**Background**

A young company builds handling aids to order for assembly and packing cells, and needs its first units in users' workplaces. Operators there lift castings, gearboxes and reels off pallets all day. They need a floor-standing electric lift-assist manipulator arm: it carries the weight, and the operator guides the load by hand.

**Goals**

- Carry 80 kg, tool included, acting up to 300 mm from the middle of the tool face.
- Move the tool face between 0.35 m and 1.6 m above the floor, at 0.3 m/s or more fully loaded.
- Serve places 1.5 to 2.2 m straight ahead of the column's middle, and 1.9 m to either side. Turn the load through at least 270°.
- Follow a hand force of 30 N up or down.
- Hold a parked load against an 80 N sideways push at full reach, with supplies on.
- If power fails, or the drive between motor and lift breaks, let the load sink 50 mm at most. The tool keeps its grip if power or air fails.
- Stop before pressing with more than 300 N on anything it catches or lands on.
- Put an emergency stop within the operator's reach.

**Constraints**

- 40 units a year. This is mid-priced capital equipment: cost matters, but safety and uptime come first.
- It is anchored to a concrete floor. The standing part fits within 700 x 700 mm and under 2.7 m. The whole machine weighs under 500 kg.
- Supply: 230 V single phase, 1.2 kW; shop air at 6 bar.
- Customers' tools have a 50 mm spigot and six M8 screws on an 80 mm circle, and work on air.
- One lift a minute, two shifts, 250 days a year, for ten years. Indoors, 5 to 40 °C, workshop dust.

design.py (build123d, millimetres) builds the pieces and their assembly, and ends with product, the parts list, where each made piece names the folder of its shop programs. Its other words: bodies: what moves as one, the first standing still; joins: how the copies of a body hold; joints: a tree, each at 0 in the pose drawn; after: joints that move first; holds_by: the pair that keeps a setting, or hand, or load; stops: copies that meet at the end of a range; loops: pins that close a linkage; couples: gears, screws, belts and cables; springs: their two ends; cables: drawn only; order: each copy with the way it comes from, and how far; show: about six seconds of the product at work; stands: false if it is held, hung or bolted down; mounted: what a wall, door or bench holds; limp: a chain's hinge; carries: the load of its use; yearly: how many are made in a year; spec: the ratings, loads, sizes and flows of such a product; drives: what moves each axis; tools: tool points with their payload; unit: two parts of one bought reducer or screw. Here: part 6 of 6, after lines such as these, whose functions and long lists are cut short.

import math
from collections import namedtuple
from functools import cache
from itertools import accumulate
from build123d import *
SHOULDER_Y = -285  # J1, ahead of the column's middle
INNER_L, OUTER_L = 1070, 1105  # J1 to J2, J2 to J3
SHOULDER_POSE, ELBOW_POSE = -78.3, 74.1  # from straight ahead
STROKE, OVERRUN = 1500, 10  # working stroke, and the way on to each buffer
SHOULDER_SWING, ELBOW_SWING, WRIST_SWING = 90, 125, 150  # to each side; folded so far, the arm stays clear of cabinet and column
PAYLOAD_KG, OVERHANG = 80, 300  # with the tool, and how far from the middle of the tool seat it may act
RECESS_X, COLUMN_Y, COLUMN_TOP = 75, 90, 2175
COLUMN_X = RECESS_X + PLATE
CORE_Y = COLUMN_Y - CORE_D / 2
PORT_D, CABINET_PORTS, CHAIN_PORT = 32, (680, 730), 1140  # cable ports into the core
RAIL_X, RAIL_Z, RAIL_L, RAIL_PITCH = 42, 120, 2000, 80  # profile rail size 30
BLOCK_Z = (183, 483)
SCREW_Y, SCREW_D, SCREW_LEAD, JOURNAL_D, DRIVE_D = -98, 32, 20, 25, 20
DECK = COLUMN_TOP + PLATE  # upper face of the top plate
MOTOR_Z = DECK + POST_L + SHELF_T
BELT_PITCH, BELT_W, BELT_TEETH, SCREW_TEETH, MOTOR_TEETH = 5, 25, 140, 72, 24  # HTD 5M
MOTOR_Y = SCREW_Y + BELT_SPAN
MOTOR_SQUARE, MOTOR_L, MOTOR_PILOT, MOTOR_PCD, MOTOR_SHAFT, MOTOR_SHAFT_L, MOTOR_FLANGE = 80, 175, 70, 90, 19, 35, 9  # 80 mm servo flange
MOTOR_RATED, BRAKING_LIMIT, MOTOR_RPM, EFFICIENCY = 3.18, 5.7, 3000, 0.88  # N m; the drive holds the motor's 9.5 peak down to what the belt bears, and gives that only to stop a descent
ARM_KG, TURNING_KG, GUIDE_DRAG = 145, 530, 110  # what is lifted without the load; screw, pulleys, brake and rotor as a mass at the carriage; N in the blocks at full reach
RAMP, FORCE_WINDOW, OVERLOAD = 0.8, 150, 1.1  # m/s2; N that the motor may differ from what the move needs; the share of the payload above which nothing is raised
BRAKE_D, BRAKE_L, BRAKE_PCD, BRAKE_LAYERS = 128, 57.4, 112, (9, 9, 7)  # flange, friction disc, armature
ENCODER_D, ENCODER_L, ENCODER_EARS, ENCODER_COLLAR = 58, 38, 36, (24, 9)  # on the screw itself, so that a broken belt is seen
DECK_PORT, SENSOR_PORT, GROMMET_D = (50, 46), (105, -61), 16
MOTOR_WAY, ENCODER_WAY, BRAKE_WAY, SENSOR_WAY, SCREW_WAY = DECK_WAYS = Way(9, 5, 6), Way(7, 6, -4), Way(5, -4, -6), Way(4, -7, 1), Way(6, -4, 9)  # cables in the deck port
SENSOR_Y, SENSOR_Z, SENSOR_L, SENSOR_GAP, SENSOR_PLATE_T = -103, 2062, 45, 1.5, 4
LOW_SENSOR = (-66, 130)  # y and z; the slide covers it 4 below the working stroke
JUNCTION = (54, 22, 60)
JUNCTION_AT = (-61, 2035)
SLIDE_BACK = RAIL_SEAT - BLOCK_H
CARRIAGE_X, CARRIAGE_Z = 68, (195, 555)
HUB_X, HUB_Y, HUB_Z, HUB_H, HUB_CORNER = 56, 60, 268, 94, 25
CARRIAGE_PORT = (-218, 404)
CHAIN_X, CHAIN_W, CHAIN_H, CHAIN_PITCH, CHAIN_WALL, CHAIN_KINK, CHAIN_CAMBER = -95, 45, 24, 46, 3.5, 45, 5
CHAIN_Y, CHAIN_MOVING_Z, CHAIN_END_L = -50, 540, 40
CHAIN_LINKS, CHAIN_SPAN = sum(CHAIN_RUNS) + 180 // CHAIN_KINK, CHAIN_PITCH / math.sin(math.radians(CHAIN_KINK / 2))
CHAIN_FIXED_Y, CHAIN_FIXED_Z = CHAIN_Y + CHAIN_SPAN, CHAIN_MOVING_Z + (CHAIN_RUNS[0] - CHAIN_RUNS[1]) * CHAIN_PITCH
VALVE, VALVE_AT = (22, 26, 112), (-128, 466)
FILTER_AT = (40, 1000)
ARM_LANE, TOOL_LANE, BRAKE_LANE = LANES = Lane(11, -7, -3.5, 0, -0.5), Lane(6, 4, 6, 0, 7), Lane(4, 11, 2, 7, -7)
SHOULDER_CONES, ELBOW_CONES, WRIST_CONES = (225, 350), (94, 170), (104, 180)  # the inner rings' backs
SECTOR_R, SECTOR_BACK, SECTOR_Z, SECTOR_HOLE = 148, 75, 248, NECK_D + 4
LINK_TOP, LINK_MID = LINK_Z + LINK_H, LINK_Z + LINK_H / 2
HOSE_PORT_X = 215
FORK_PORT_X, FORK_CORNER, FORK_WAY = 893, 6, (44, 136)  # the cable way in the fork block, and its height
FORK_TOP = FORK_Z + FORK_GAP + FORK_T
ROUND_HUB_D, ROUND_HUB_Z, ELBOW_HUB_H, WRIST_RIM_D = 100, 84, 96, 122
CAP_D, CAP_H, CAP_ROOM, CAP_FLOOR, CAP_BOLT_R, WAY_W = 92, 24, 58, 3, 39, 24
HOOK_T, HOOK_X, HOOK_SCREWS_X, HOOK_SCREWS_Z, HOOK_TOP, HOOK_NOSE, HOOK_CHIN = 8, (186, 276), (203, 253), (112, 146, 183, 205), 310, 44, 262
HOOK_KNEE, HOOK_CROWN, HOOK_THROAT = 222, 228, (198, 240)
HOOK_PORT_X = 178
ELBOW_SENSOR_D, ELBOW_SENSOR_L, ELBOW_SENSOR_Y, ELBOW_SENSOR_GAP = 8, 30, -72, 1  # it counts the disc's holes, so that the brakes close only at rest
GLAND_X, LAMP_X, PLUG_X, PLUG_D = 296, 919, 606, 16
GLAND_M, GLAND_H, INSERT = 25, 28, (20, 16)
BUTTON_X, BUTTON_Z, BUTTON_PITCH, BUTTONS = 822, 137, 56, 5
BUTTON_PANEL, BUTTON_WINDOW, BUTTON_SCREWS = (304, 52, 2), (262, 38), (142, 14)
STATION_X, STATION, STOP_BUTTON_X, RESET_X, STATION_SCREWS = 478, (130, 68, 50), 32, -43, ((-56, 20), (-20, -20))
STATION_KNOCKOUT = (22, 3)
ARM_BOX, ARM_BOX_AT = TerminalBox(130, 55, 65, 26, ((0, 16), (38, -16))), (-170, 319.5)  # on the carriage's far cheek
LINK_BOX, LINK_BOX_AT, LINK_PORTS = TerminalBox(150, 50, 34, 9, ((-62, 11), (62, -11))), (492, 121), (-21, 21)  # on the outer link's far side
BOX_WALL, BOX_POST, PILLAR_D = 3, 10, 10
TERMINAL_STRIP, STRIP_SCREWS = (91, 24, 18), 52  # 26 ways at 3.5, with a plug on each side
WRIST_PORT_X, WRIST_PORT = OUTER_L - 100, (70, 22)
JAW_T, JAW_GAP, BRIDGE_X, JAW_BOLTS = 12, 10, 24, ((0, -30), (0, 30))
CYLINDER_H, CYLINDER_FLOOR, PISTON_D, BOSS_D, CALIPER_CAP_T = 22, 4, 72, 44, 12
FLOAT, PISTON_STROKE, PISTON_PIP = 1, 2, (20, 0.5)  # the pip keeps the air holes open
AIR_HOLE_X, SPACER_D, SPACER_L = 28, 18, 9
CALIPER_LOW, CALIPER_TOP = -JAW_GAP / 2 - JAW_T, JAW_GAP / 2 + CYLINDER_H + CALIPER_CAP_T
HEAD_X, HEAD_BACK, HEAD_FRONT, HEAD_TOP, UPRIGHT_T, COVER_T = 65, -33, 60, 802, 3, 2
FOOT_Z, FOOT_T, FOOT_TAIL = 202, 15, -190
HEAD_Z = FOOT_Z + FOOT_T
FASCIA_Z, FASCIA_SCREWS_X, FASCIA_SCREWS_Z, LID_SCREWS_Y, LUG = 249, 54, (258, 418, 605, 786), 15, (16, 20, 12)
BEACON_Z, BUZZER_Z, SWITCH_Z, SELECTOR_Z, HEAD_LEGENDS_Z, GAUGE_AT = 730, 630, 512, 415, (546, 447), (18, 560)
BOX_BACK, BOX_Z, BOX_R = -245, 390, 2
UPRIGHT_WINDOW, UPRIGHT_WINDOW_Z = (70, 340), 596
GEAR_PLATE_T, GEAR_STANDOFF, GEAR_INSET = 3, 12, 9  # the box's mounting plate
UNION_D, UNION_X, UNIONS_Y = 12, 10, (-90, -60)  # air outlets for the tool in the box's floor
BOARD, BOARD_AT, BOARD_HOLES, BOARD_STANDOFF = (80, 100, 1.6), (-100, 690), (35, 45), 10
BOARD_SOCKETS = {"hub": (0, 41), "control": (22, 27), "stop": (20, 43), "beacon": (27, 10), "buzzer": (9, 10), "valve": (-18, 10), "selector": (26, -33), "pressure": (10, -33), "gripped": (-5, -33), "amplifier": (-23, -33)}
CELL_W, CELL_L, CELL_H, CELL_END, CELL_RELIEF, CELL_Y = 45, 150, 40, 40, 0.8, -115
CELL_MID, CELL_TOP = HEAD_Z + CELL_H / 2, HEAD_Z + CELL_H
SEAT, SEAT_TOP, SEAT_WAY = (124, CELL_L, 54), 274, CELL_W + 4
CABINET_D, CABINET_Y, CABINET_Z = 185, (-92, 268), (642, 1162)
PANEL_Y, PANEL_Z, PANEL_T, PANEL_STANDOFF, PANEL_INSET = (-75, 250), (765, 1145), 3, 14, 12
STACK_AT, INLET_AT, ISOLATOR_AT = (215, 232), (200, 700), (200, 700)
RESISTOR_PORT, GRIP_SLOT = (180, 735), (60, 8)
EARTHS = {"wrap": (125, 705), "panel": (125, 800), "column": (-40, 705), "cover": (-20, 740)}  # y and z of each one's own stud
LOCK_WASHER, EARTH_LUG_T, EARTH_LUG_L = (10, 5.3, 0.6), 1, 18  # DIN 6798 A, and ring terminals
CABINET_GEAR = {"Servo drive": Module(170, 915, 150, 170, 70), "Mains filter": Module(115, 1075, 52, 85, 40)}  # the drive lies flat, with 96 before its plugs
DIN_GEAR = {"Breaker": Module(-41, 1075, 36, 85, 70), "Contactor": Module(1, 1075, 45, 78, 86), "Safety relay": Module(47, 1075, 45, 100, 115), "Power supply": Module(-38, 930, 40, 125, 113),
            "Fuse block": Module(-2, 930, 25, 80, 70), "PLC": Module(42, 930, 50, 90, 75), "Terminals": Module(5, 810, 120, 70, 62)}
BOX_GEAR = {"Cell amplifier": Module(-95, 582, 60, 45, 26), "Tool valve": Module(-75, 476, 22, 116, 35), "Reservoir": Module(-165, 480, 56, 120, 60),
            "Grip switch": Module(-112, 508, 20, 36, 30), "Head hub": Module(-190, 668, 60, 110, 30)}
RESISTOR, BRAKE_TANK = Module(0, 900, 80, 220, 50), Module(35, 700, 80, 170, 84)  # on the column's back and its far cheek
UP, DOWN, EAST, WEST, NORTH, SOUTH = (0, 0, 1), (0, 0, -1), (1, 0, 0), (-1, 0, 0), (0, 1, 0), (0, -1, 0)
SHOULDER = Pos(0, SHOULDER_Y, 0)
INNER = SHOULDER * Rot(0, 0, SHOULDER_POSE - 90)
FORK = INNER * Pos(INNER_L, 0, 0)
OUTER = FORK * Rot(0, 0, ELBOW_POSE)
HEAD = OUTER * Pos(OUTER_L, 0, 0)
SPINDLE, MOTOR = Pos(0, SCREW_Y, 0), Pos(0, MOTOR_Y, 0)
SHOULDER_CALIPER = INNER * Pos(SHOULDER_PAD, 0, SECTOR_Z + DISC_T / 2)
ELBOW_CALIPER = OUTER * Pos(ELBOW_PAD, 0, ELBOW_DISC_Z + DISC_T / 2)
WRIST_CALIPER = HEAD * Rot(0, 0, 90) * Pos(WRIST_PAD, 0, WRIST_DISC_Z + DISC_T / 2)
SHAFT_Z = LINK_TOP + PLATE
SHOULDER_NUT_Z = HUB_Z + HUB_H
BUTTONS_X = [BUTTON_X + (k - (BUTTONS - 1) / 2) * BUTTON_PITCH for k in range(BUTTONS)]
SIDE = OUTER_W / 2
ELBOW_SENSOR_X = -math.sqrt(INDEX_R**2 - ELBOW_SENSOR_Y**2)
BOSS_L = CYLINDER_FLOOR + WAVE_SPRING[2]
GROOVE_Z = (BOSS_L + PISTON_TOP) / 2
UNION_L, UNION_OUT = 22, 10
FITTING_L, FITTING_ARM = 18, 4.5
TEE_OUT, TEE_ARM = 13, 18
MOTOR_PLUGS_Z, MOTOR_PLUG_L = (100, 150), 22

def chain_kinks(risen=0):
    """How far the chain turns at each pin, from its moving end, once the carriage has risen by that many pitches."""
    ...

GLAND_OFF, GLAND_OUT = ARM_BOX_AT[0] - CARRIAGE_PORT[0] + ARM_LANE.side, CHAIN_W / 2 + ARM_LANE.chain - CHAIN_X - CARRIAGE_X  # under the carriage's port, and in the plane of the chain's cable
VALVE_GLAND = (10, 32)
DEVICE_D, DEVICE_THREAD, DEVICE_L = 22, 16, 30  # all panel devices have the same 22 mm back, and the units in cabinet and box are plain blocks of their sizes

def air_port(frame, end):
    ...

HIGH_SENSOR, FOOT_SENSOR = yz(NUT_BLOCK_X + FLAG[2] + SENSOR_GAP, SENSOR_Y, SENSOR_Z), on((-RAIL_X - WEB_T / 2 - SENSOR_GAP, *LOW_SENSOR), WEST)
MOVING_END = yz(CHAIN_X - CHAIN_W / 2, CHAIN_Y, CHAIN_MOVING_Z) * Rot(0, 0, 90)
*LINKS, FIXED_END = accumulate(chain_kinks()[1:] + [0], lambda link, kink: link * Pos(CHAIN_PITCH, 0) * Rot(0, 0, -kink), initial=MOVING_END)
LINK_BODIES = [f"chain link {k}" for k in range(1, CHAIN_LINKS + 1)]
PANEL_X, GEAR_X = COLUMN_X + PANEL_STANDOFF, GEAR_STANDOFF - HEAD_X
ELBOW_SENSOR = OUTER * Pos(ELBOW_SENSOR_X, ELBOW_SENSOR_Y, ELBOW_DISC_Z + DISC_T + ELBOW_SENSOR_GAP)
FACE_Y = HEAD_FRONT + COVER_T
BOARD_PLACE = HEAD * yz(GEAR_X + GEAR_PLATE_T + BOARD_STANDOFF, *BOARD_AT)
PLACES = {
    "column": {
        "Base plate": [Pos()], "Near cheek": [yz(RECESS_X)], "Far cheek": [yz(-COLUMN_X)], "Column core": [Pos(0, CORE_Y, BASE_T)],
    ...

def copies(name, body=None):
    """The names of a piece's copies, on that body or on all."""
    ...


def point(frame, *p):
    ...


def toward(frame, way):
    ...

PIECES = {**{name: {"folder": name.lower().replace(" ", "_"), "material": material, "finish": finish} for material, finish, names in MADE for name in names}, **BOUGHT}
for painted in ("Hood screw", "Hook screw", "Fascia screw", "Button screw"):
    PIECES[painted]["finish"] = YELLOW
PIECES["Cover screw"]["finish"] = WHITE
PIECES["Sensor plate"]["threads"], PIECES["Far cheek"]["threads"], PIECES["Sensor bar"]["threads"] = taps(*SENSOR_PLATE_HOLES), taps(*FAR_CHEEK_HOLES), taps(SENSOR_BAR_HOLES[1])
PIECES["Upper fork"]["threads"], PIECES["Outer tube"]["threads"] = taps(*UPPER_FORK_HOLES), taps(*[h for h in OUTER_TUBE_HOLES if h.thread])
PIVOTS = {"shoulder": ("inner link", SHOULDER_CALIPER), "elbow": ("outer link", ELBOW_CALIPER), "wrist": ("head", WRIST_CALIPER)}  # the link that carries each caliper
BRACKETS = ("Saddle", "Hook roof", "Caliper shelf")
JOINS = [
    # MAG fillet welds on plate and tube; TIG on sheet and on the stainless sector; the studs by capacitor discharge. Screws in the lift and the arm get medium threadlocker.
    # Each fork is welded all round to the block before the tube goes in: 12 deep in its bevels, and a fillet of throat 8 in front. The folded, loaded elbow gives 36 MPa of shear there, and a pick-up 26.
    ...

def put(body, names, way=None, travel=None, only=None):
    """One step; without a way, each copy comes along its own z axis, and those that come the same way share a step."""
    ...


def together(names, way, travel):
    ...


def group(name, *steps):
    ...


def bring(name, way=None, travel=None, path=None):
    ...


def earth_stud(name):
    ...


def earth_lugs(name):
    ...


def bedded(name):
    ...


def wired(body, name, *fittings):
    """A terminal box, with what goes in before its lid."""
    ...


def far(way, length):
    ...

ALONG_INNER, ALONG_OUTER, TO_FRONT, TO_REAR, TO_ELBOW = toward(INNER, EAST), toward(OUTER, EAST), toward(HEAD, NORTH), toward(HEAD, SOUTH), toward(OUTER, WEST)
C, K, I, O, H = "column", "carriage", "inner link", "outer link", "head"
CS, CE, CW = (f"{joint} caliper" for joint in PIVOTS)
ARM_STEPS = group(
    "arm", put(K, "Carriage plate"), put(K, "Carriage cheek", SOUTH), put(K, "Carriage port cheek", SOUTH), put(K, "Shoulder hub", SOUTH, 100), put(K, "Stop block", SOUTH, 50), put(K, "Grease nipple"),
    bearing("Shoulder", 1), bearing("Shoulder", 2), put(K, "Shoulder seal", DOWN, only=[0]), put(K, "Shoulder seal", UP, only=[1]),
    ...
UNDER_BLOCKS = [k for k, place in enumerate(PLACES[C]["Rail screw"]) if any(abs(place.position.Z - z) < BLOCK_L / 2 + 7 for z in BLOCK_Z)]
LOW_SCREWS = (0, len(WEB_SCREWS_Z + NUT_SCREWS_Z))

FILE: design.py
ORDER = [step for steps in (
    group("column", put(C, "Column core"), put(C, "Rail pad"), put(C, "Near cheek"), put(C, "Far cheek", WEST)), put(C, "Base plate"), bring("column", UP, 50), put(C, "Gusset", UP, only=range(4)), put(C, "Gusset", UP, only=[4, 5]), put(C, "Top plate"), put(C, "Deck grommet"),
    # With the column lying down, the rails are set into their beds against a straightedge and a dial gauge, within 0.03 of each other, and are tightened once these have cured.
    # The housings' screws stay loose until the slide has been run to each end, so that its nut draws each housing into line; their beds cure in that place
    bedded("Rail bed"), bedded("Foot bed"), put(C, "Foot housing"), put(C, "Housing washer", only=range(4)), put(C, "Foot screw"),
    *[together([f"Foot bearing outer-{k}", f"Foot bearing inner-{k}"], UP, 30) for k in (1, 2)], put(C, "Low buffer"),
    *[together([f"Rail-{k + 1}", f"Guide block-{2 * k + 1}", f"Guide block-{2 * k + 2}"], SOUTH, 200) for k in (0, 1)],
    put(C, "Rail screw", only=[k for k in range(len(copies("Rail screw"))) if k not in UNDER_BLOCKS]), [{**put(C, "Rail screw", only=UNDER_BLOCKS)[0], "aside": {name: far(UP, 2 * RAIL_PITCH) for name in copies("Guide block")}}],
    group("slide", put(K, "Slide plate"), put(K, "Slide web", SOUTH), put(K, "Slide foot", SOUTH, 100), put(K, "Dowel")), bring("slide", SOUTH, 120), put(K, "Block screw"),
    group("nut block", put(K, "Nut block"), put(K, "Sensor flag"), put(K, "Flag screw")), bring("nut block", SOUTH, 120),
    together(["Ball screw-1", "Ball nut-1", "Safety nut-1"], UP, 2200), put(K, "Nut screw"),  # the anvil reaches the foot bearings' inner rings through the base plate, so their balls carry none of the press
    put("screw", "End washer", travel=40), put("screw", "End screw, thread lock", travel=60),  # through the base plate, before the beds cure; tighten to 15 N m only, holding the screw by its keyed end
    bedded("Top bed"), group("top housing", put(C, "Top housing"), put(C, "Top buffer", DOWN)), bring("top housing", UP, 290),
    *[together([f"Top bearing outer-{k}", f"Top bearing inner-{k}"], UP, 200) for k in (1, 2)], put(C, "Bearing retainer", travel=170), put(C, "Housing washer", only=range(4, 8)), put(C, "Retainer screw"),
    put("screw", "Screw spacer", travel=170), put("screw", "Screw lock nut", travel=165), put("screw", "Key", NORTH, only=[0]), put("screw", "Screw pulley", travel=150), put("screw", "Pulley set screw"),
    put("screw", "Hub spacer", travel=125), put("screw", "Key", NORTH, only=[1]), put(C, "Post"), put(C, "Brake post"),
    group("motor", together(["Servo motor-1", "Servo rotor-1"], UP, 30), put("rotor", "Key", NORTH), put("rotor", "Motor pulley", DOWN), put("rotor", "Motor set screw"), put(C, "Motor plate", DOWN, 50), put(C, "Motor screw")),
    bring("motor", UP, 60), [{"put": ["Belt-1"], "in_place": "wound"}],  # the endless belt is slipped over both pulleys and tensioned in the motor plate's slots
    put(C, "Brake plate", travel=120), put(C, "Post washer"), put(C, "Post screw"), put(C, "Brake post screw"),
    together(["Screw brake-1", "Brake armature-1", "Brake rotor-1"], UP, 110), put(C, "Brake screw"), put("screw", "Hub circlip", travel=85),
    together(["Screw encoder-1", "Encoder shaft-1"], UP, 55), put(C, "Encoder screw"), put("screw", "Encoder set screw"),
    ARM_STEPS, bring("arm", SOUTH, 100), put(K, "Carriage screw", only=[k for k in range(2 * LOW_SCREWS[1]) if k not in LOW_SCREWS]),
    [{"put": [f"Carriage screw-{k + 1}"], "path": [far(SOUTH, 34), far(DOWN, 90), far(way, 200)]} for k, way in zip(LOW_SCREWS, (WEST, EAST))], put(K, "Port bush"), put(C, "Port bush", only=[0, 1]), put(C, "Grommet", only=[0]),
    put(C, "Sensor plate"), put(C, "Junction box"), put(C, "Junction screw"), put(C, "Limit sensor", travel=50), put(C, "Sensor nut"), put(C, "Air filter"), put(C, "Filter screw"),
    put(C, "Brake reservoir"), put(C, "Braking resistor"), put(C, "Ear screw"), put(C, "Chain trough", WEST), put(C, "Trough screw", travel=80), wired(K, "Arm", put(K, "Box gland", travel=12), put(K, "Lead gland", travel=12)),
    put(K, "Chain arm", WEST), put(K, "Arm screw"), put(K, "Brake valve + Valve coil", WEST), put(K, "Valve screw"), put(K, "Chain moving end", WEST), put(K, "Moving end screw"),
    put(C, "Chain spacer", WEST), put(C, "Chain fixed end", WEST), put(C, "Fixed end screw"), [{"put": [link], "in_place": "opened"} for link in copies("Chain link")],
    group("cabinet", put(C, "Cabinet wrap"), put(C, "Cabinet floor", DOWN), put(C, "Cabinet roof"), put(C, "Panel standoff", WEST), put(C, "Grommet", only=[1]), earth_stud("wrap"), put(C, "Mains inlet", travel=40), put(C, "Isolator", travel=40),
          [{"put": [f"Panel nut-{k}"], "path": path} for k, path in ((1, [far(EAST, 200)]), (2, [far(SOUTH, 40), far(EAST, 100)]))]),
    earth_stud("column"), bring("cabinet", EAST, 60), put(C, "Cabinet washer"), put(C, "Cabinet screw"), put(C, "Port bush", only=[2, 3]), earth_lugs("wrap"), earth_lugs("column"),
    group("panel", put(C, "Cabinet panel"), earth_stud("panel"), earth_lugs("panel"), put(C, "DIN rail"), put(C, "DIN screw"), *[put(C, name) for name in CABINET_GEAR], put(C, "Unit screw"), *[put(C, name) for name in DIN_GEAR]),
    bring("panel", EAST, 190), put(C, "Panel screw"),
    put(C, "Stack light + Amber tier + Red tier + Green tier + Stack cap", travel=40), [{"put": ["Panel nut-3"], "path": [far(DOWN, 31), far(EAST, 90)]}],
    group("cover", put(C, "Cabinet cover"), put(C, "Cover nut"), earth_stud("cover"), earth_lugs("cover")), bring("cover", EAST, 40), put(C, "Cover screw"),
    group("hood", put(C, "Hood"), put(C, "Hood side", WEST, only=[0]), put(C, "Hood side", EAST, only=[1])), bring("hood", UP, 280), put(C, "Hood screw"),
) for step in steps]


# ---- Cables and air tubes
# Each length that passes a pivot ends in a keyed plug on both sides of it: on the terminal strips, and on the head board.
# Elsewhere they end on their units without the plugs, ferrules and push-in fittings that go there, and without the ties that hold them
def cable(d, finish, *stops):
    """Stops are (body, corner), which get a bend of three diameters, or (body, point, direction)."""
    through = []
    for k, (body, p, *given) in enumerate(stops):
        ways = [(Vector(b[1]) - Vector(a[1])).normalized() for a, b in zip(stops[max(k - 1, 0):k + 1], stops[max(k, 1):k + 2])]
        back = 3.1 * d * math.tan(math.radians(ways[0].get_angle(ways[-1])) / 2)
        ends = [(Vector(p), Vector(given[0]))] if given else [(Vector(p), ways[0])] if back < 0.1 else [(Vector(p) - ways[0] * back, ways[0]), (Vector(p) + ways[1] * back, ways[1])]
        through += [[body, [round(v, 2) for v in q], [round(v, 4) for v in way]] for q, way in ends]
    return {"d": d, "finish": finish, "through": through}


def run(body, frame, *path, aside=(0, 0, 0)):
    """Corners in that frame; "aside" sets the whole run off, parallel to its path."""
    path, shift, out = [Vector(p) for p in path], Vector(aside), []
    for before, p, after in zip([None] + path, path, path[1:] + [None]):
        if before is not None and after is not None:
            a, b = (p - before).normalized(), (after - p).normalized()
            shift -= a * (shift.dot(a + b) / a.dot(a + b))
        out.append((body, point(frame, *(p + shift))))
        if before is not None and after is not None:
            shift -= b * shift.dot(b)
    return out


def fixed(*path, aside=(0, 0, 0)):
    return run(C, Pos(), *path, aside=aside)


def in_outer(*path):
    return run(O, OUTER, *path)


def in_head(*path):
    return run(H, HEAD, *path)


CABLE, MOTOR_CABLE, AIR, EARTH = "black rubber", "#e07818 plastic", "#2a62c8 plastic", "#7fb82a plastic"
HEAD_LANE = ARM_LANE._replace(d=8)
CHAIN_MID, WAY_Z, WIRING_X, LOOP_Z = CHAIN_X - CHAIN_W / 2, LINK_MID - 6, PANEL_X + PANEL_T + 26, 400
UNITS = {**CABINET_GEAR, **DIN_GEAR, **BOX_GEAR}


def terminal(name, end, y=0):
    """(y, z) on a unit's upper (+1) or lower (-1) end."""
    return UNITS[name].y + y, UNITS[name].z + end * UNITS[name].h / 2


def side_of(name, side, z=0):
    return UNITS[name].y + side * UNITS[name].w / 2, UNITS[name].z + z


def from_terminals(y, port, lane, out=8):
    """From the terminal row into the column's core."""
    return fixed((WIRING_X + out, *terminal("Terminals", -1, y)), (WIRING_X + out, CORE_Y + lane, port))


def out_of_core(y, lane, x, out):
    """From the terminal row up the core, and out of the far cheek."""
    return from_terminals(y, CABINET_PORTS[0], lane, out) + fixed((0, CORE_Y + lane, CABINET_PORTS[0]), (0, CORE_Y + lane, CHAIN_PORT), (x, CORE_Y + lane, CHAIN_PORT))


def in_chain(lane):
    return CHAIN_MID - lane.chain


def through_chain(lane, *before):
    stops = [(C, FIXED_END, CHAIN_END_L - 10), *[(body, link, CHAIN_PITCH / 2) for body, link in zip(LINK_BODIES, LINKS)][::-1], (K, MOVING_END, 10 - CHAIN_END_L)]
    return fixed(*[(in_chain(lane), y, z) for y, z in (*before, (CHAIN_FIXED_Y, CHAIN_FIXED_Z - 60))]) + [(body, point(place, x, 0, -lane.chain), toward(place, WEST)) for body, place, x in stops]


def on_carriage(*path):
    return run(K, Pos(), *path)


def to_shoulder(lane, x):
    y, z = CARRIAGE_PORT
    return run(K, Pos(), (x, y, z), (0, y, z), (0, SHOULDER_Y, z), (0, SHOULDER_Y, SHOULDER_NUT_Z), aside=(0, -lane.side, lane.over))


def along_inner(lane):
    return run(I, INNER, (0, 0, SHAFT_Z), (0, 0, WAY_Z), (FORK_PORT_X, 0, WAY_Z), (FORK_PORT_X, 0, FORK_TOP + GLAND_H), aside=(lane.over, lane.side, 0))


def over_elbow(lane, z):
    """A slack loop from gland to gland, and down into the outer link to that height."""
    rise = [(I, point(INNER, FORK_PORT_X - lane.over, lane.side, HOOK_CHIN + 20), UP), (O, point(OUTER, 0, lane.side, LOOP_Z + lane.over), ALONG_OUTER), (O, point(OUTER, HOOK_X[0], lane.side, LOOP_Z + lane.over), ALONG_OUTER)]
    return rise + [(O, point(OUTER, GLAND_X + lane.over, lane.side, HOOK_CHIN + 20), DOWN), *in_outer((GLAND_X + lane.over, lane.side, z))]


def to_wrist(lane, z):
    low = ROUND_HUB_Z - CAP_H + CAP_FLOOR + 7
    return run(O, OUTER, (WRIST_PORT_X - 45, 0, z), (WRIST_PORT_X + 20, 0, low), (OUTER_L, 0, low), (OUTER_L, 0, WRIST_CONES[0]), aside=(0, lane.wrist, 0)) + in_head((0, lane.wrist, FOOT_Z))


def to_deck(way, top):
    """Up the core and through the top plate, to that height."""
    x, y = DECK_PORT[0] + way.x, DECK_PORT[1] + way.y
    return fixed((x, CORE_Y + way.y, CABINET_PORTS[1] + way.x), (x, y, COLUMN_TOP - 50), (x, y, top))


def to_motor(way, x, z):
    """From the drive to a plug on the motor."""
    start, low = terminal("Servo drive", -1, 2 * way.y - 20), CABINET_PORTS[1] + way.x
    return (fixed((x, *start), (x, start[0], low + 70), (x, CORE_Y + 60, low), (x, CORE_Y + way.y, low)) + to_deck(way, z) +
            fixed((120, DECK_PORT[1] + way.y, z), (120, MOTOR_Y, z), (MOTOR_SQUARE / 2 + MOTOR_PLUG_L, MOTOR_Y, z)))


def up_column(y, way, top):
    """From the terminal row to under the hood."""
    return from_terminals(y, CABINET_PORTS[1] + way.x, way.y, 14) + to_deck(way, top)


def to_lug(k, out=12):
    return [(C, point(PLACES[C]["Earth lug"][k], x, 0, 2.6)) for x in (EARTH_LUG_L + out, EARTH_LUG_L)]


def wire(a, duct, b, out=0, d=4, finish=CABLE):
    """In the cabinet: from one unit's end, along the duct at that height, to another's."""
    return cable(d, finish, *fixed(*[(WIRING_X + out, *p) for p in ([a, (a[0], duct), (b[0], duct), b] if duct else [a, b])]))


def plug(name, out=20, aside=0):
    """Down onto a socket of the head board."""
    return [(H, point(BOARD_PLACE * Pos(aside, 0), *BOARD_SOCKETS[name], z)) for z in (BOARD[2] + out, BOARD[2] + SOCKET_H)]


def from_fascia(z):
    return in_head((0, FACE_Y - DEVICE_L, z), (-12, 10, z), (-12, 10, z + 35), (-12, HEAD_BACK - 10, z + 35)) if z < WINDOW_SILL else in_head((0, FACE_Y - DEVICE_L, z), (-12, HEAD_BACK - 10, z))


def in_arm_box(x, out, top):
    """Up from the terminal strip, through the gland at that place, to that height."""
    return on_carriage(*[(-CARRIAGE_X - out, ARM_BOX_AT[0] - x, z) for z in (ARM_BOX_AT[1] + TERMINAL_STRIP[1] / 2, top)])


def in_link_box(port, x, z, y):
    """From the terminal strip through one of the two ports, off its middle by x and z, to that y in the link."""
    return in_outer(*[(LINK_BOX_AT[0] + LINK_PORTS[port] + x, across, LINK_BOX_AT[1] + z) for across in (-SIDE - BOX_WALL - LINK_BOX.pillar, y)])


def on_fitting(side):
    return [(CW, point(WRIST_FITTING, side * FITTING_ARM, 0, z)) for z in (FITTING_L + 14, FITTING_L)]


def on_tee(port, end):
    """Out of one end of a caliper's tee."""
    return [point(port, end * x, 0, TEE_OUT) for x in (TEE_ARM, TEE_ARM + 14)]


SOCKET_H, WINDOW_SILL, UNIT_X = 9, UPRIGHT_WINDOW_Z - UPRIGHT_WINDOW[1] / 2, GEAR_X + GEAR_PLATE_T + 12
SHOULDER_TEE, ELBOW_TEE, WRIST_FITTING = air_port(SHOULDER_CALIPER, 1), air_port(ELBOW_CALIPER, 1), air_port(WRIST_CALIPER, -1)
VALVE_X, SENSOR_X, BEHIND_BUTTONS = CHAIN_X - VALVE[1] / 2, HIGH_SENSOR.position.X + SENSOR_L, SIDE + BUTTON_PANEL[2] - DEVICE_L
TUBE_Z, TANK_TOP, DUCTS = LINK_MID - 16, BRAKE_TANK.z + BRAKE_TANK.h / 2, (858, 1009, 1142)

CABLES = [
    # the column: motor with its brake, both encoders, screw brake, both limit sensors, the air supply's switch
    cable(MOTOR_WAY.d, MOTOR_CABLE, *to_motor(MOTOR_WAY, WIRING_X - 9, MOTOR_Z + MOTOR_PLUGS_Z[0])), cable(ENCODER_WAY.d, CABLE, *to_motor(ENCODER_WAY, WIRING_X + 8, MOTOR_Z + MOTOR_PLUGS_Z[1])),
    cable(BRAKE_WAY.d, CABLE, *up_column(16, BRAKE_WAY, MOTOR_Z + 45), *fixed((0, 0, MOTOR_Z + 45), (0, SCREW_Y + BRAKE_D / 2, MOTOR_Z + 45))),
    cable(SCREW_WAY.d, CABLE, *up_column(52, SCREW_WAY, MOTOR_Z + 78), *fixed((0, 0, MOTOR_Z + 78), (0, SCREW_Y + ENCODER_D / 2, MOTOR_Z + 78))),
    cable(SENSOR_WAY.d, CABLE, *up_column(26, SENSOR_WAY, DECK + 18), *fixed((15, 45, DECK + 18), (15, 0, DECK + 18), (SENSOR_PORT[0], 0, DECK + 18), (*SENSOR_PORT, DECK + 18), (*SENSOR_PORT, JUNCTION_AT[1] + JUNCTION[2] / 2))),
    cable(4, CABLE, *fixed((SENSOR_X, SENSOR_Y, SENSOR_Z), (SENSOR_X + 14, SENSOR_Y, SENSOR_Z), (SENSOR_X + 14, SENSOR_Y, JUNCTION_AT[1]), (SENSOR_X + 14, JUNCTION_AT[0] - JUNCTION[1] / 2, JUNCTION_AT[1]))),
    cable(4, CABLE, *from_terminals(-48, CABINET_PORTS[0] - 10, 0, 16), *fixed((-30, CORE_Y, CABINET_PORTS[0] - 10), (-30, CORE_Y, LOW_SENSOR[1]), (-115, CORE_Y, LOW_SENSOR[1]), (-115, *LOW_SENSOR), point(FOOT_SENSOR, 0, 0, SENSOR_L))),
    cable(4, CABLE, *out_of_core(-4, 6, -97, 2), *fixed((-97, CORE_Y + 6, FILTER_AT[1] + 20))),
    # the arm's 25 cores: chain cable to the box on the carriage, torsion cable on to the box on the outer link, and 8 cores on to the head; the brake valve's coil
    cable(ARM_LANE.d, CABLE, *out_of_core(-30, -5, in_chain(ARM_LANE), 12), *through_chain(ARM_LANE), *on_carriage((in_chain(ARM_LANE), CHAIN_Y, CARRIAGE_PORT[1])), *in_arm_box(-GLAND_OFF, GLAND_OUT, CARRIAGE_PORT[1])[::-1]),
    cable(ARM_LANE.d, CABLE, in_arm_box(GLAND_OFF, GLAND_OUT, CARRIAGE_PORT[1])[0], *to_shoulder(ARM_LANE, in_chain(ARM_LANE)), *along_inner(ARM_LANE), *over_elbow(ARM_LANE, LINK_BOX_AT[1] + 2),
          *in_link_box(0, -6, 2, ARM_LANE.side)[::-1]),
    cable(HEAD_LANE.d, CABLE, *in_link_box(1, 4, 2, HEAD_LANE.wrist), *to_wrist(HEAD_LANE, LINK_BOX_AT[1] + 2), *in_head((0, 0, BOARD_AT[1] + BOARD_SOCKETS["control"][1])), *plug("control", 38)),
    cable(4, CABLE, *in_arm_box(*VALVE_GLAND, VALVE_AT[1] + 42), *on_carriage((-CARRIAGE_X - VALVE_GLAND[1], VALVE_AT[0] - VALVE[0] / 2, VALVE_AT[1] + 42))),
    # air for the tool, and for the brakes by way of their reservoir
    cable(TOOL_LANE.d, AIR, *through_chain(TOOL_LANE, (FILTER_AT[0] + 20, FILTER_AT[1]), (FILTER_AT[0] + 45, FILTER_AT[1]), (FILTER_AT[0] + 45, CHAIN_PORT)), *on_carriage((in_chain(TOOL_LANE), CHAIN_Y, CARRIAGE_PORT[1])),
          *to_shoulder(TOOL_LANE, in_chain(TOOL_LANE)), *along_inner(TOOL_LANE), *over_elbow(TOOL_LANE, TUBE_Z), *to_wrist(TOOL_LANE, TUBE_Z),
          *in_head((0, TOOL_LANE.wrist, 380), (15, 0, 450), (15, -60, 450), (36, -110, 450), (36, UNITS["Reservoir"].y, 450), (UNIT_X + 48, UNITS["Reservoir"].y, 450))),
    cable(4, AIR, *fixed(*[(in_chain(ARM_LANE) - 8, y, z) for y, z in ((FILTER_AT[0] + 20, FILTER_AT[1] - 12), (FILTER_AT[0] + 36, FILTER_AT[1] - 12), (FILTER_AT[0] + 36, TANK_TOP + 80), (BRAKE_TANK.y, TANK_TOP + 30), (BRAKE_TANK.y, TANK_TOP))])),
    cable(4, AIR, *through_chain(BRAKE_LANE, (BRAKE_TANK.y + 25, TANK_TOP), (BRAKE_TANK.y + 25, TANK_TOP + 30), (FILTER_AT[0] + 45, TANK_TOP + 80), (FILTER_AT[0] + 45, CHAIN_PORT)),
          *on_carriage((in_chain(BRAKE_LANE), CHAIN_Y, 445), (VALVE_X, VALVE_AT[0] + VALVE[0] / 2, 445))),
    # the brake line: valve, shoulder, elbow, wrist, and the pressure switch at its end
    cable(4, AIR, *on_carriage((VALVE_X, VALVE_AT[0] - VALVE[0] / 2, 445), (VALVE_X, CARRIAGE_PORT[0] - BRAKE_LANE.side, 445)), *to_shoulder(BRAKE_LANE, VALVE_X), *along_inner(BRAKE_LANE)[:2],
          *run(I, INNER, (HOSE_PORT_X - 60, 9, WAY_Z + BRAKE_LANE.over), (HOSE_PORT_X, -2.5, WAY_Z + 24), (HOSE_PORT_X, -2.5, LINK_TOP + 30), (HOSE_PORT_X - 32, -TEE_ARM - 14, SECTOR_Z)), *[(CS, p) for p in on_tee(SHOULDER_TEE, -1)[::-1]]),
    cable(4, AIR, *[(CS, p) for p in on_tee(SHOULDER_TEE, 1)], *run(I, INNER, (HOSE_PORT_X - 32, TEE_ARM + 14, SECTOR_Z), (HOSE_PORT_X, 2.5, LINK_TOP + 30), (HOSE_PORT_X, 2.5, WAY_Z + BRAKE_LANE.over)),
          *along_inner(BRAKE_LANE)[2:], *over_elbow(BRAKE_LANE, LINK_MID + 20), *in_outer((GLAND_X + BRAKE_LANE.over, 22, LINK_MID + 6), (HOOK_PORT_X, 22, LINK_MID + 6), (HOOK_PORT_X, 2.5, LINK_MID + 20), (HOOK_PORT_X, 2.5, HOOK_KNEE), (HOOK_PORT_X - 20, TEE_ARM + 14, HOOK_CHIN)),
          *[(CE, p) for p in on_tee(ELBOW_TEE, 1)[::-1]]),
    cable(4, AIR, *[(CE, p) for p in on_tee(ELBOW_TEE, -1)], *in_outer((HOOK_PORT_X - 20, -TEE_ARM - 14, HOOK_CHIN), (HOOK_PORT_X, -2.5, HOOK_KNEE), (HOOK_PORT_X, -2.5, TUBE_Z), (GLAND_X, BRAKE_LANE.wrist, TUBE_Z)),
          *to_wrist(BRAKE_LANE, TUBE_Z), *in_head((0, BRAKE_LANE.wrist, HEAD_Z + 12), (12, BRAKE_LANE.wrist, HEAD_Z + 45), (12, 26, HEAD_Z + 45)), *on_fitting(-1)),
    cable(4, AIR, *on_fitting(1)[::-1], *in_head((-8, 18, HEAD_Z + 45), (8, 14, 380), (8, 14, SWITCH_Z), (8, FACE_Y - DEVICE_L, SWITCH_Z))),
    # the outer link: from its box to the stop station, the elbow's sensor, each button and the lamp
    cable(6, CABLE, *in_link_box(0, STATION_X - LINK_BOX_AT[0] - LINK_PORTS[0], 6, -20), *in_outer((STATION_X, 20, LINK_MID), (STATION_X, SIDE + STATION_KNOCKOUT[1], LINK_MID))),
    cable(3, CABLE, (O, point(ELBOW_SENSOR, 0, 0, ELBOW_SENSOR_L)), *in_outer((ELBOW_SENSOR_X, ELBOW_SENSOR_Y, HOOK_TOP - 12), (30, 4 - SIDE, HOOK_TOP - 20), (HOOK_PORT_X + 4, 4 - SIDE, HOOK_TOP - 20), (HOOK_PORT_X + 4, 0, HOOK_KNEE - 10),
                                                                     (HOOK_PORT_X + 4, 0, LINK_TOP - 18), (GLAND_X - 40, -18, LINK_TOP - 18), (LINK_BOX_AT[0] + LINK_PORTS[0], -18, LINK_TOP - 18)), *in_link_box(0, 0, 11, -18)[::-1]),
    cable(6, CABLE, *in_link_box(1, -3, 10, -14), *in_outer((BUTTONS_X[0] - 4, -14, BUTTON_Z + 3), (BUTTONS_X[0] - 4, BEHIND_BUTTONS, BUTTON_Z + 3))),
    *[cable(4, CABLE, *in_outer(*[(x, y, BUTTON_Z + 3) for x, y in ((x0 + 4, BEHIND_BUTTONS), (x0 + 4, BEHIND_BUTTONS - 14), (x1 - 4, BEHIND_BUTTONS - 14), (x1 - 4, BEHIND_BUTTONS))])) for x0, x1 in zip(BUTTONS_X, BUTTONS_X[1:])],
    cable(3, CABLE, *run(O, OUTER, (BUTTONS_X[-2], BEHIND_BUTTONS, BUTTON_Z + 7), (BUTTONS_X[-2], 0, BUTTON_Z + 7), (LAMP_X, 0, BUTTON_Z + 7), (LAMP_X, 0, LINK_TOP - 14))),
    # the head
    *[cable(4, CABLE, *from_fascia(z), *plug(name, out)) for name, z, out in (("beacon", BEACON_Z, 26), ("buzzer", BUZZER_Z, 26), ("pressure", SWITCH_Z, 24), ("selector", SELECTOR_Z, 42))],
    cable(4, CABLE, *in_head((0, LID_SCREWS_Y, HEAD_TOP - DEVICE_L), (0, LID_SCREWS_Y, 748)), *plug("stop", 38)),
    cable(4, CABLE, *in_head((UNIT_X, *terminal("Cell amplifier", 1, -15)), (UNIT_X, UNITS["Cell amplifier"].y - 15, 618), (-12, UNITS["Cell amplifier"].y - 15, 618)), *plug("amplifier", 26)),
    cable(4, CABLE, *in_head((UNIT_X, *terminal("Tool valve", 1)), (UNIT_X, UNITS["Tool valve"].y, 550), (-5, UNITS["Tool valve"].y, 550)), *plug("valve", 33, 4)),
    cable(4, CABLE, *in_head((UNIT_X, *terminal("Tool valve", -1)), (UNIT_X, UNITS["Tool valve"].y, 404), (UNIT_X, -130, 404), (UNIT_X, -130, 620), (-5, -130, 620)), *plug("valve", 33, -4)),
    cable(4, CABLE, *in_head((UNIT_X, *terminal("Grip switch", 1)), (UNIT_X, UNITS["Grip switch"].y, 543), (2, UNITS["Grip switch"].y, 543)), *plug("gripped", 40)),
    cable(7, CABLE, *in_head((GEAR_X + GEAR_PLATE_T + UNITS["Head hub"].d, UNITS["Head hub"].y, 700), (8, UNITS["Head hub"].y, 700)), *plug("hub", 46)),
    cable(4, AIR, *in_head((UNIT_X, *side_of("Tool valve", -1, UNITS["Grip switch"].z - UNITS["Tool valve"].z)), (UNIT_X, *side_of("Grip switch", 1)))),
    cable(4, CABLE, *in_head((0, CELL_Y + CELL_L / 2, CELL_MID), (0, -16, CELL_MID), (-30, -16, BOX_Z), (-24, -16, UNITS["Cell amplifier"].z), (UNIT_X + 6, UNITS["Cell amplifier"].y + 30, UNITS["Cell amplifier"].z))),
    cable(6, AIR, *in_head((UNIT_X + 12, UNITS["Reservoir"].y + 27, 470), (UNIT_X + 12, UNITS["Tool valve"].y - 11, 470))),
    *[cable(4, AIR, *in_head((UNIT_X + 23, port, 438), (UNION_X, y, 438), (UNION_X, y, BOX_Z + UNION_L))) for port, y in zip((UNITS["Tool valve"].y - 5, UNITS["Tool valve"].y + 5), UNIONS_Y)],
    cable(4, AIR, *in_head((UNIT_X + 48, UNITS["Reservoir"].y, 525), (26, UNITS["Reservoir"].y, 525), (15, GAUGE_AT[0], GAUGE_AT[1]), (HEAD_X - DEVICE_L, *GAUGE_AT))),
    # the cabinet: mains, 24 V, signals and earth
    cable(6, CABLE, *fixed((COLUMN_X + DEVICE_L, *INLET_AT), (ISOLATOR_AT[0] - 4, *INLET_AT), (ISOLATOR_AT[0] - 4, CABINET_Y[1] - DEVICE_L, ISOLATOR_AT[1]))),
    cable(5, CABLE, *fixed((ISOLATOR_AT[0] + 4, CABINET_Y[1] - DEVICE_L, ISOLATOR_AT[1]), (ISOLATOR_AT[0] + 4, -78, ISOLATOR_AT[1]), (WIRING_X + 10, -78, DUCTS[2]), (WIRING_X + 10, UNITS["Breaker"].y, DUCTS[2]), (WIRING_X + 10, *terminal("Breaker", 1)))),
    wire(terminal("Breaker", -1), DUCTS[1], terminal("Mains filter", -1, -15), -10, 5), wire(terminal("Mains filter", 1, -15), DUCTS[2], terminal("Contactor", 1, -8), -10, 5),
    wire(terminal("Contactor", 1, 12), DUCTS[2], terminal("Servo drive", 1, -20), 12, 5), wire(terminal("Mains filter", -1, 15), DUCTS[1], terminal("Power supply", 1), -3, 5),
    wire(terminal("Power supply", -1, 10), DUCTS[0] - 4, terminal("Fuse block", -1, -6), 24), wire(terminal("Fuse block", -1, 6), None, terminal("Terminals", 1, -1)),
    wire(terminal("PLC", -1), None, terminal("Terminals", 1, 37)), wire(terminal("PLC", 1, 5), None, terminal("Safety relay", -1), 10),
    wire(terminal("Safety relay", -1, -10), DUCTS[1], terminal("Contactor", -1), 20), wire(terminal("Safety relay", 1), DUCTS[2], terminal("Servo drive", 1), 28),
    wire(side_of("PLC", 1), None, side_of("Servo drive", -1, 15), 18),
    cable(4, CABLE, *fixed(*[(WIRING_X + 6, *p) for p in (terminal("Terminals", 1, 55), (60, DUCTS[0]), (76, DUCTS[0] + 22), (76, DUCTS[1] - 20), (60, DUCTS[1]), terminal("Safety relay", -1, 13))])),
    cable(4, CABLE, *fixed((WIRING_X + 30, *side_of("PLC", 1, 20)), (WIRING_X + 30, 82, 950), (STACK_AT[0], 82, 1090), (*STACK_AT, 1090), (*STACK_AT, CABINET_Z[1] - DEVICE_L))),
    cable(6, CABLE, *fixed((WIRING_X - 9, *terminal("Servo drive", -1, RESISTOR_PORT[0] - UNITS["Servo drive"].y)), (WIRING_X - 9, *RESISTOR_PORT), (50, *RESISTOR_PORT),
                           (RESISTOR.y + 20, COLUMN_Y + 25, RESISTOR_PORT[1]), (RESISTOR.y + 20, COLUMN_Y + 25, RESISTOR.z - RESISTOR.h / 2))),
    cable(3, EARTH, *fixed((COLUMN_X + DEVICE_L, INLET_AT[0], INLET_AT[1] + 6), (WIRING_X, INLET_AT[0], INLET_AT[1] + 6), (WIRING_X, INLET_AT[0] - 22, INLET_AT[1] + 6)), *to_lug(0)),
    cable(3, EARTH, *to_lug(1)[::-1], *to_lug(4, 22)), cable(3, EARTH, *to_lug(2)[::-1], *to_lug(6)),
    cable(3, EARTH, *to_lug(3, 27)[::-1], *fixed((230, EARTHS["wrap"][0], 660), (230, EARTHS["cover"][0], 660)), *to_lug(7, 62)),  # long enough to set the cover down
    cable(3, EARTH, *fixed((WIRING_X - 16, *side_of("Terminals", 1, -10)), (WIRING_X - 16, 85, EARTHS["panel"][1])), *to_lug(5, 6)),
    wire(side_of("Terminals", 1, 28), None, side_of("Servo drive", -1, -77), 0, 3, EARTH), wire(terminal("Terminals", 1, -53), None, terminal("Power supply", -1, -10), 0, 3, EARTH),
    cable(3, EARTH, *fixed(*[(WIRING_X - 16, *p) for p in (side_of("Terminals", 1, 15), (79, 825), (79, UNITS["Mains filter"].z), side_of("Mains filter", -1))])),
]


def lift(start, end):
    """The carriage goes from one height to another, counted in chain pitches; the chain's bend rolls along, and its end pins follow freely."""
    step = 1 if end > start else -1
    return [{"move": {"lift": risen * CHAIN_PITCH, **{f"chain pin {k}": round(kink - rest, 2) for k, (kink, rest) in enumerate(zip(chain_kinks(risen), chain_kinks()), 1) if 2 < k < CHAIN_LINKS}},
             "seconds": 0.07, "steady": True} for risen in range(start + step, end + step, step)]


def released(*joints, by=1):
    """The air is let out: each piston springs back, and its caliper sinks onto its guides."""
    return {f"{joint} {part}": by * way for joint in joints for part, way in (("piston", PISTON_STROKE), ("float", -FLOAT))}


def swing(seconds, **angles):
    return [{"move": released(*PIVOTS), "seconds": 0.1}, {"move": angles, "seconds": seconds}, {"move": released(*PIVOTS, by=0), "seconds": 0.1}]


CLAMPS = {joint: [f"Lining-{2 * k}", disc] for k, (joint, disc) in enumerate(zip(PIVOTS, ("Shoulder sector-1", "Elbow disc-1", "Wrist disc-1")), 1)}
CALIPER_RESTS = [[copies(piece, f"{joint} caliper")[0], f"{wall}-1"] for joint, piece, wall in zip(PIVOTS, ("Guide shim", "Guide sleeve", "Guide sleeve"), BRACKETS)]
CALIPER_JOINTS = [j for joint, (link, frame) in PIVOTS.items() for j in (
    {"name": f"{joint} float", "type": "slide", "on": link, "moves": f"{joint} caliper", "at": point(frame), "axis": UP, "range": [-FLOAT, 0], "after": {f"{joint} piston": PISTON_STROKE}, "holds_by": CLAMPS[joint]},
    {"name": f"{joint} piston", "type": "slide", "on": f"{joint} caliper", "moves": f"{joint} piston", "at": point(frame, 0, 0, JAW_GAP / 2 + GROOVE_Z), "axis": UP, "range": [0, PISTON_STROKE], "holds_by": "load"})]
CALIPER_STOPS = [s for k, (joint, rest) in enumerate(zip(PIVOTS, CALIPER_RESTS), 1) for s in (
    {"joint": f"{joint} float", "at": -FLOAT, "between": rest}, {"joint": f"{joint} float", "at": 0, "between": [f"Lining-{2 * k - 1}", CLAMPS[joint][1]]},
    {"joint": f"{joint} piston", "at": 0, "between": CLAMPS[joint]}, {"joint": f"{joint} piston", "at": PISTON_STROKE, "between": [f"Piston-{k}", f"Caliper cap-{k}"]})]
SCREW_TO_FORCE = SCREW_TEETH / MOTOR_TEETH * 2 * math.pi * EFFICIENCY / (SCREW_LEAD / 1000)  # N at the carriage for each N m at the motor
RAISING = ((ARM_KG + PAYLOAD_KG) * 9.81 + GUIDE_DRAG) + EFFICIENCY * ((ARM_KG + PAYLOAD_KG + TURNING_KG) * RAMP + FORCE_WINDOW)  # N: the rated load on its ramp, and the window
TORQUE_LIMIT = math.ceil(10 * RAISING / SCREW_TO_FORCE) / 10  # N m, whenever the motor drives
WRIST_RANGE = [90 + s * WRIST_SWING for s in (-1, 1)]
TOOL_POINT = point(HEAD, 0, CELL_Y, SEAT_TOP)

product = {
    "name": "Electric lift-assist manipulator arm",
    "yearly": 40,
    "pieces": PIECES,
    # the box's door swings on its hinges once both latches are undone; it and the push buttons stand still with their links
    "bodies": {body: [c for name in pieces for c in copies(name, body)] for body, pieces in PLACES.items()},
    "joins": JOINS,
    "joints": [
        {"name": "lift", "type": "slide", "on": C, "moves": K, "at": [RAIL_X, SLIDE_BACK, sum(BLOCK_Z) / 2], "axis": UP, "range": [-OVERRUN, STROKE + OVERRUN]},
        {"name": "shoulder", "type": "hinge", "on": K, "moves": I, "at": point(SHOULDER, 0, 0, HUB_Z + HUB_H / 2), "axis": UP, "range": [round(s * SHOULDER_SWING - SHOULDER_POSE, 1) for s in (-1, 1)],
         "after": released("shoulder"), "holds_by": CLAMPS["shoulder"]},
        {"name": "elbow", "type": "hinge", "on": I, "moves": O, "at": point(FORK, 0, 0, LINK_MID), "axis": UP, "range": [round(s * ELBOW_SWING - ELBOW_POSE, 1) for s in (-1, 1)],
         "after": released("elbow"), "holds_by": CLAMPS["elbow"]},
        {"name": "wrist", "type": "hinge", "on": O, "moves": H, "at": point(HEAD, 0, 0, sum(WRIST_CONES) / 2), "axis": UP, "range": WRIST_RANGE, "after": released("wrist"), "holds_by": CLAMPS["wrist"]},
        *CALIPER_JOINTS,
        {"name": "screw", "type": "hinge", "on": C, "moves": "screw", "at": point(SPINDLE, 0, 0, DECK), "axis": UP},
        {"name": "motor", "type": "hinge", "on": C, "moves": "rotor", "at": point(MOTOR, 0, 0, MOTOR_Z), "axis": UP},
        *[{"name": f"chain pin {k}", "type": "hinge", "on": before, "moves": link, "at": point(place), "axis": WEST, "range": [-CHAIN_CAMBER - kink, CHAIN_KINK + 1 - kink], "limp": True}
          for k, (before, link, place, kink) in enumerate(zip([K] + LINK_BODIES, LINK_BODIES, LINKS, chain_kinks()), 1)],
    ],
    "loops": [{"between": [LINK_BODIES[-1], C], "at": point(FIXED_END), "axis": WEST}],
    "couples": [{"follows": "screw", "drive": "lift", "ratio": -360 / SCREW_LEAD, "between": ["Ball screw-1", "Ball nut-1"], "unit": True},
                {"follows": "motor", "drive": "screw", "ratio": SCREW_TEETH / MOTOR_TEETH, "between": ["Motor pulley-1", "Screw pulley-1"], "belt": "Belt-1"}],
    "drives": [{"joint": "lift", "by": ["Servo motor-1", "Servo rotor-1"], "rated": round(MOTOR_RATED * SCREW_TO_FORCE, -1), "peak": round(TORQUE_LIMIT * SCREW_TO_FORCE, -1),
                "speed": MOTOR_RPM / 60 * MOTOR_TEETH / SCREW_TEETH * SCREW_LEAD, "brake": True}],
    "stops": [{"joint": "lift", "at": -OVERRUN, "between": ["Slide foot-1", "Low buffer-1"]}, {"joint": "lift", "at": STROKE + OVERRUN, "between": ["Ball nut-1", "Top buffer-1"]},
              *[{"joint": "shoulder", "at": round(s * SHOULDER_SWING - SHOULDER_POSE, 1), "between": ["Saddle-1", f"Shoulder buffer-{k}"]} for s, k in ((-1, 1), (1, 2))],
              *[{"joint": "elbow", "at": round(s * ELBOW_SWING - ELBOW_POSE, 1), "between": ["Upper fork-1", f"Elbow stop buffer-{k}"]} for s, k in ((-1, 1), (1, 2))],
              *[{"joint": "wrist", "at": end, "between": ["Stop dog-1", buffer]} for end, buffer in zip(WRIST_RANGE, copies("Wrist buffer"))], *CALIPER_STOPS],
    "springs": [{"copy": f"Return spring-{k}", "from": [f"{joint} caliper", point(frame, 0, 0, JAW_GAP / 2 + CYLINDER_FLOOR)], "to": [f"{joint} piston", point(frame, 0, 0, JAW_GAP / 2 + BOSS_L)]}
                for k, (joint, (_, frame)) in enumerate(PIVOTS.items(), 1)],
    "tools": [{"on": "Tool seat-1", "at": TOOL_POINT, "payload_kg": PAYLOAD_KG}],
    "carries": [{"on": ["Tool seat-1"], "newtons": round(PAYLOAD_KG * 9.81)}],

    # Supply rails
    #   230 V 50 Hz, 10 A: inlet, isolator, C10 breaker, filter; from there to the 24 V supply, and through the contactor to the servo drive.
    #   Earth: from the inlet to a stud on the cabinet's wrap, and on to studs of their own on panel, cover and column; from the panel to the earth terminals, and from these
    #     a lead each to drive, filter and supply; the motor's and the resistor's run in their cables from the drive. The arm carries 24 V only.
    #   24 V, 5 A: the DIN supply feeds four 2 A fuses: both lift brakes (1.2 A); PLC, safety relay and sensors; the outer link; the head, whose board has a 1.5 A fuse of its own.
    #   Air, 0.6 MPa: the filter regulator (G1/4 inlet) feeds two reservoirs, each behind a check valve: 0.75 l for the brake valve (five applications above 0.4 MPa), and 0.25 l, with
    #     the gauge, for the tool valve. That valve has two coils and stays as it is without power; it leads to two unions under the box.
    # Lift motor, 6 A, limited to 7 A when it drives and 11 A when it brakes, with its brake: servo drive, orange 4 x 1.5 + 2 x 0.5 cable up the column. Its encoder: the drive's input, 7 mm screened cable.
    # Braking resistor, in the open behind the column: the drive's chopper, 6 mm cable.
    # Screw encoder: safety relay, 6 mm screened cable up the column; the drive hands on the motor's count. Screw brake: a contact of the safety relay, 5 mm cable up the column.
    #   The relay closes it at standstill, above 370 mm/s, and when screw and motor differ by 2 mm: after a broken belt the arm sinks about 30 mm.
    # The drive feeds forward what each move needs: the arm and the weighed load, the friction of screw and guides for that direction (up to 420 N up and 370 down, learnt in an empty run
    #   at each start and scaled with the load), and up to 600 N for the ramp, on which it reaches full speed in 0.42 s and 69 mm when lowering, and in 0.56 s and 115 mm
    #     when raising, since there the ramp eases off from 0.8 m/s2 at 0.25 m/s to 0.1 at full speed, which holds the shaft to 0.9 kW. Only the rest is watched: it strays by 90 N, and over FORCE_WINDOW
    #   the lift stops, so a link that catches or lands is noticed at 240 N at most. It then runs on by 21 mm from full speed, and by 0.5 mm in the lowest 120 mm, where it lowers at 30 mm/s
    #   and only while the selector is held. The weighed load counts up to OVERLOAD; above that the lift only lowers. The motor never pushes down, and TORQUE_LIMIT, 3.6 N m,
    #   leaves 1.6 kN at a tool that is caught: 470 N m at full overhang, on a cell that bears 660.
    # Limit sensors: PLC inputs, 4 mm leads, the upper one by way of the junction box.
    # Stop buttons, on the outer link and on the head's lid, in series on two channels, and reset: safety relay, by the 25 x 0.25 arm cable, which is rated for a bend of 5 diameters in the chain and for 360 degrees a metre beyond the arm box.
    #   The relay drops the contactor, the drive's safe torque off, both lift brakes, the brake valve and the release coil's feed.
    #   Cores: stop 4, reset 1, buttons 5, lamp 1, elbow sensor 1, the link's 24 V and 0 V 2, head 4, brake valve 2: 20, and 5 spare. They end on 26-way strips in the arm box and the link box.
    #   Two ways of the link box's strip join the head's stop to the other one, so it needs no more cores in the arm cable: the free way, and a spare core's, which is left off there.
    # Pivot brakes: the normally open valve on a PLC output in series with a contact of the safety relay, by two cores of that cable; unpowered, it applies them.
    # Pressure switches, one on the filter regulator and one in the head at the brake line's end: PLC inputs. Low supply, or no pressure 1 s after applying, bars raising and sounds the buzzer;
    #   the lift can still lower, so that the load is set down before the brakes weaken.
    # Push buttons, link lamp and elbow sensor: PLC, further cores of the arm cable, from the link box; the stop station has a 6-core lead from there.
    # Release coil, on two channels. Its plus is a core of its own: a PLC output, on only when the motor's torque shows that the load is set down, in series with a contact of the safety relay
    #   and the release button's second contact. Its minus is a transistor on the head board, on only when the load cell shows the same. A test current through that side finds a shorted
    #   transistor or a chafed lead, and the output's test pulses a feed that touches 24 V; either bars the release. No two plugs on the board are alike.
    # Grip switch, on the tool valve's grip port and so behind the check valve: under 0.45 MPa the lift raises no more than the empty tool, and with a load on it only lowers, and sounds the buzzer.
    # Load cell with its amplifier, selector, both switches of the head, beacon, buzzer and the tool valve's drivers: head board and its IO-Link hub, by an 8 mm cable from the link box
    #   through the wrist (8 x 0.25: 24 V, 0 V, IO-Link, release feed, and 4 for the head's stop). Stack light: PLC outputs.
    #   The load floats, and follows a hand on the tool; the selector between the handles raises and lowers it.
    "cables": CABLES,
    "order": ORDER,
    "show": [*lift(0, 18), *swing(1.1, shoulder=90, elbow=-30, wrist=120), *lift(18, 30), *swing(1.1, shoulder=120, elbow=-140, wrist=-45), *lift(30, 14), *swing(1.2, shoulder=0, elbow=0, wrist=0), *lift(14, 0)],
    "stands": False, "mounted": ["Base plate-1"],  # anchored to the floor
    "spec": {"grams": 370000,
             "loads": [{"on": "Tool seat-1", "newtons": round(PAYLOAD_KG * 9.81), "way": DOWN, "at": point(HEAD, 0, CELL_Y - OVERHANG, SEAT_TOP)}],
             "volts": 230, "watts": 1200, "flows": [{"of": "air", "bar": 6, "in": point(WRIST_FITTING, FITTING_ARM, 0, FITTING_L - 2), "out": point(WRIST_CALIPER, -AIR_HOLE_X, 0, CALIPER_TOP - CALIPER_CAP_T + 1), "bore": 2}]},
}
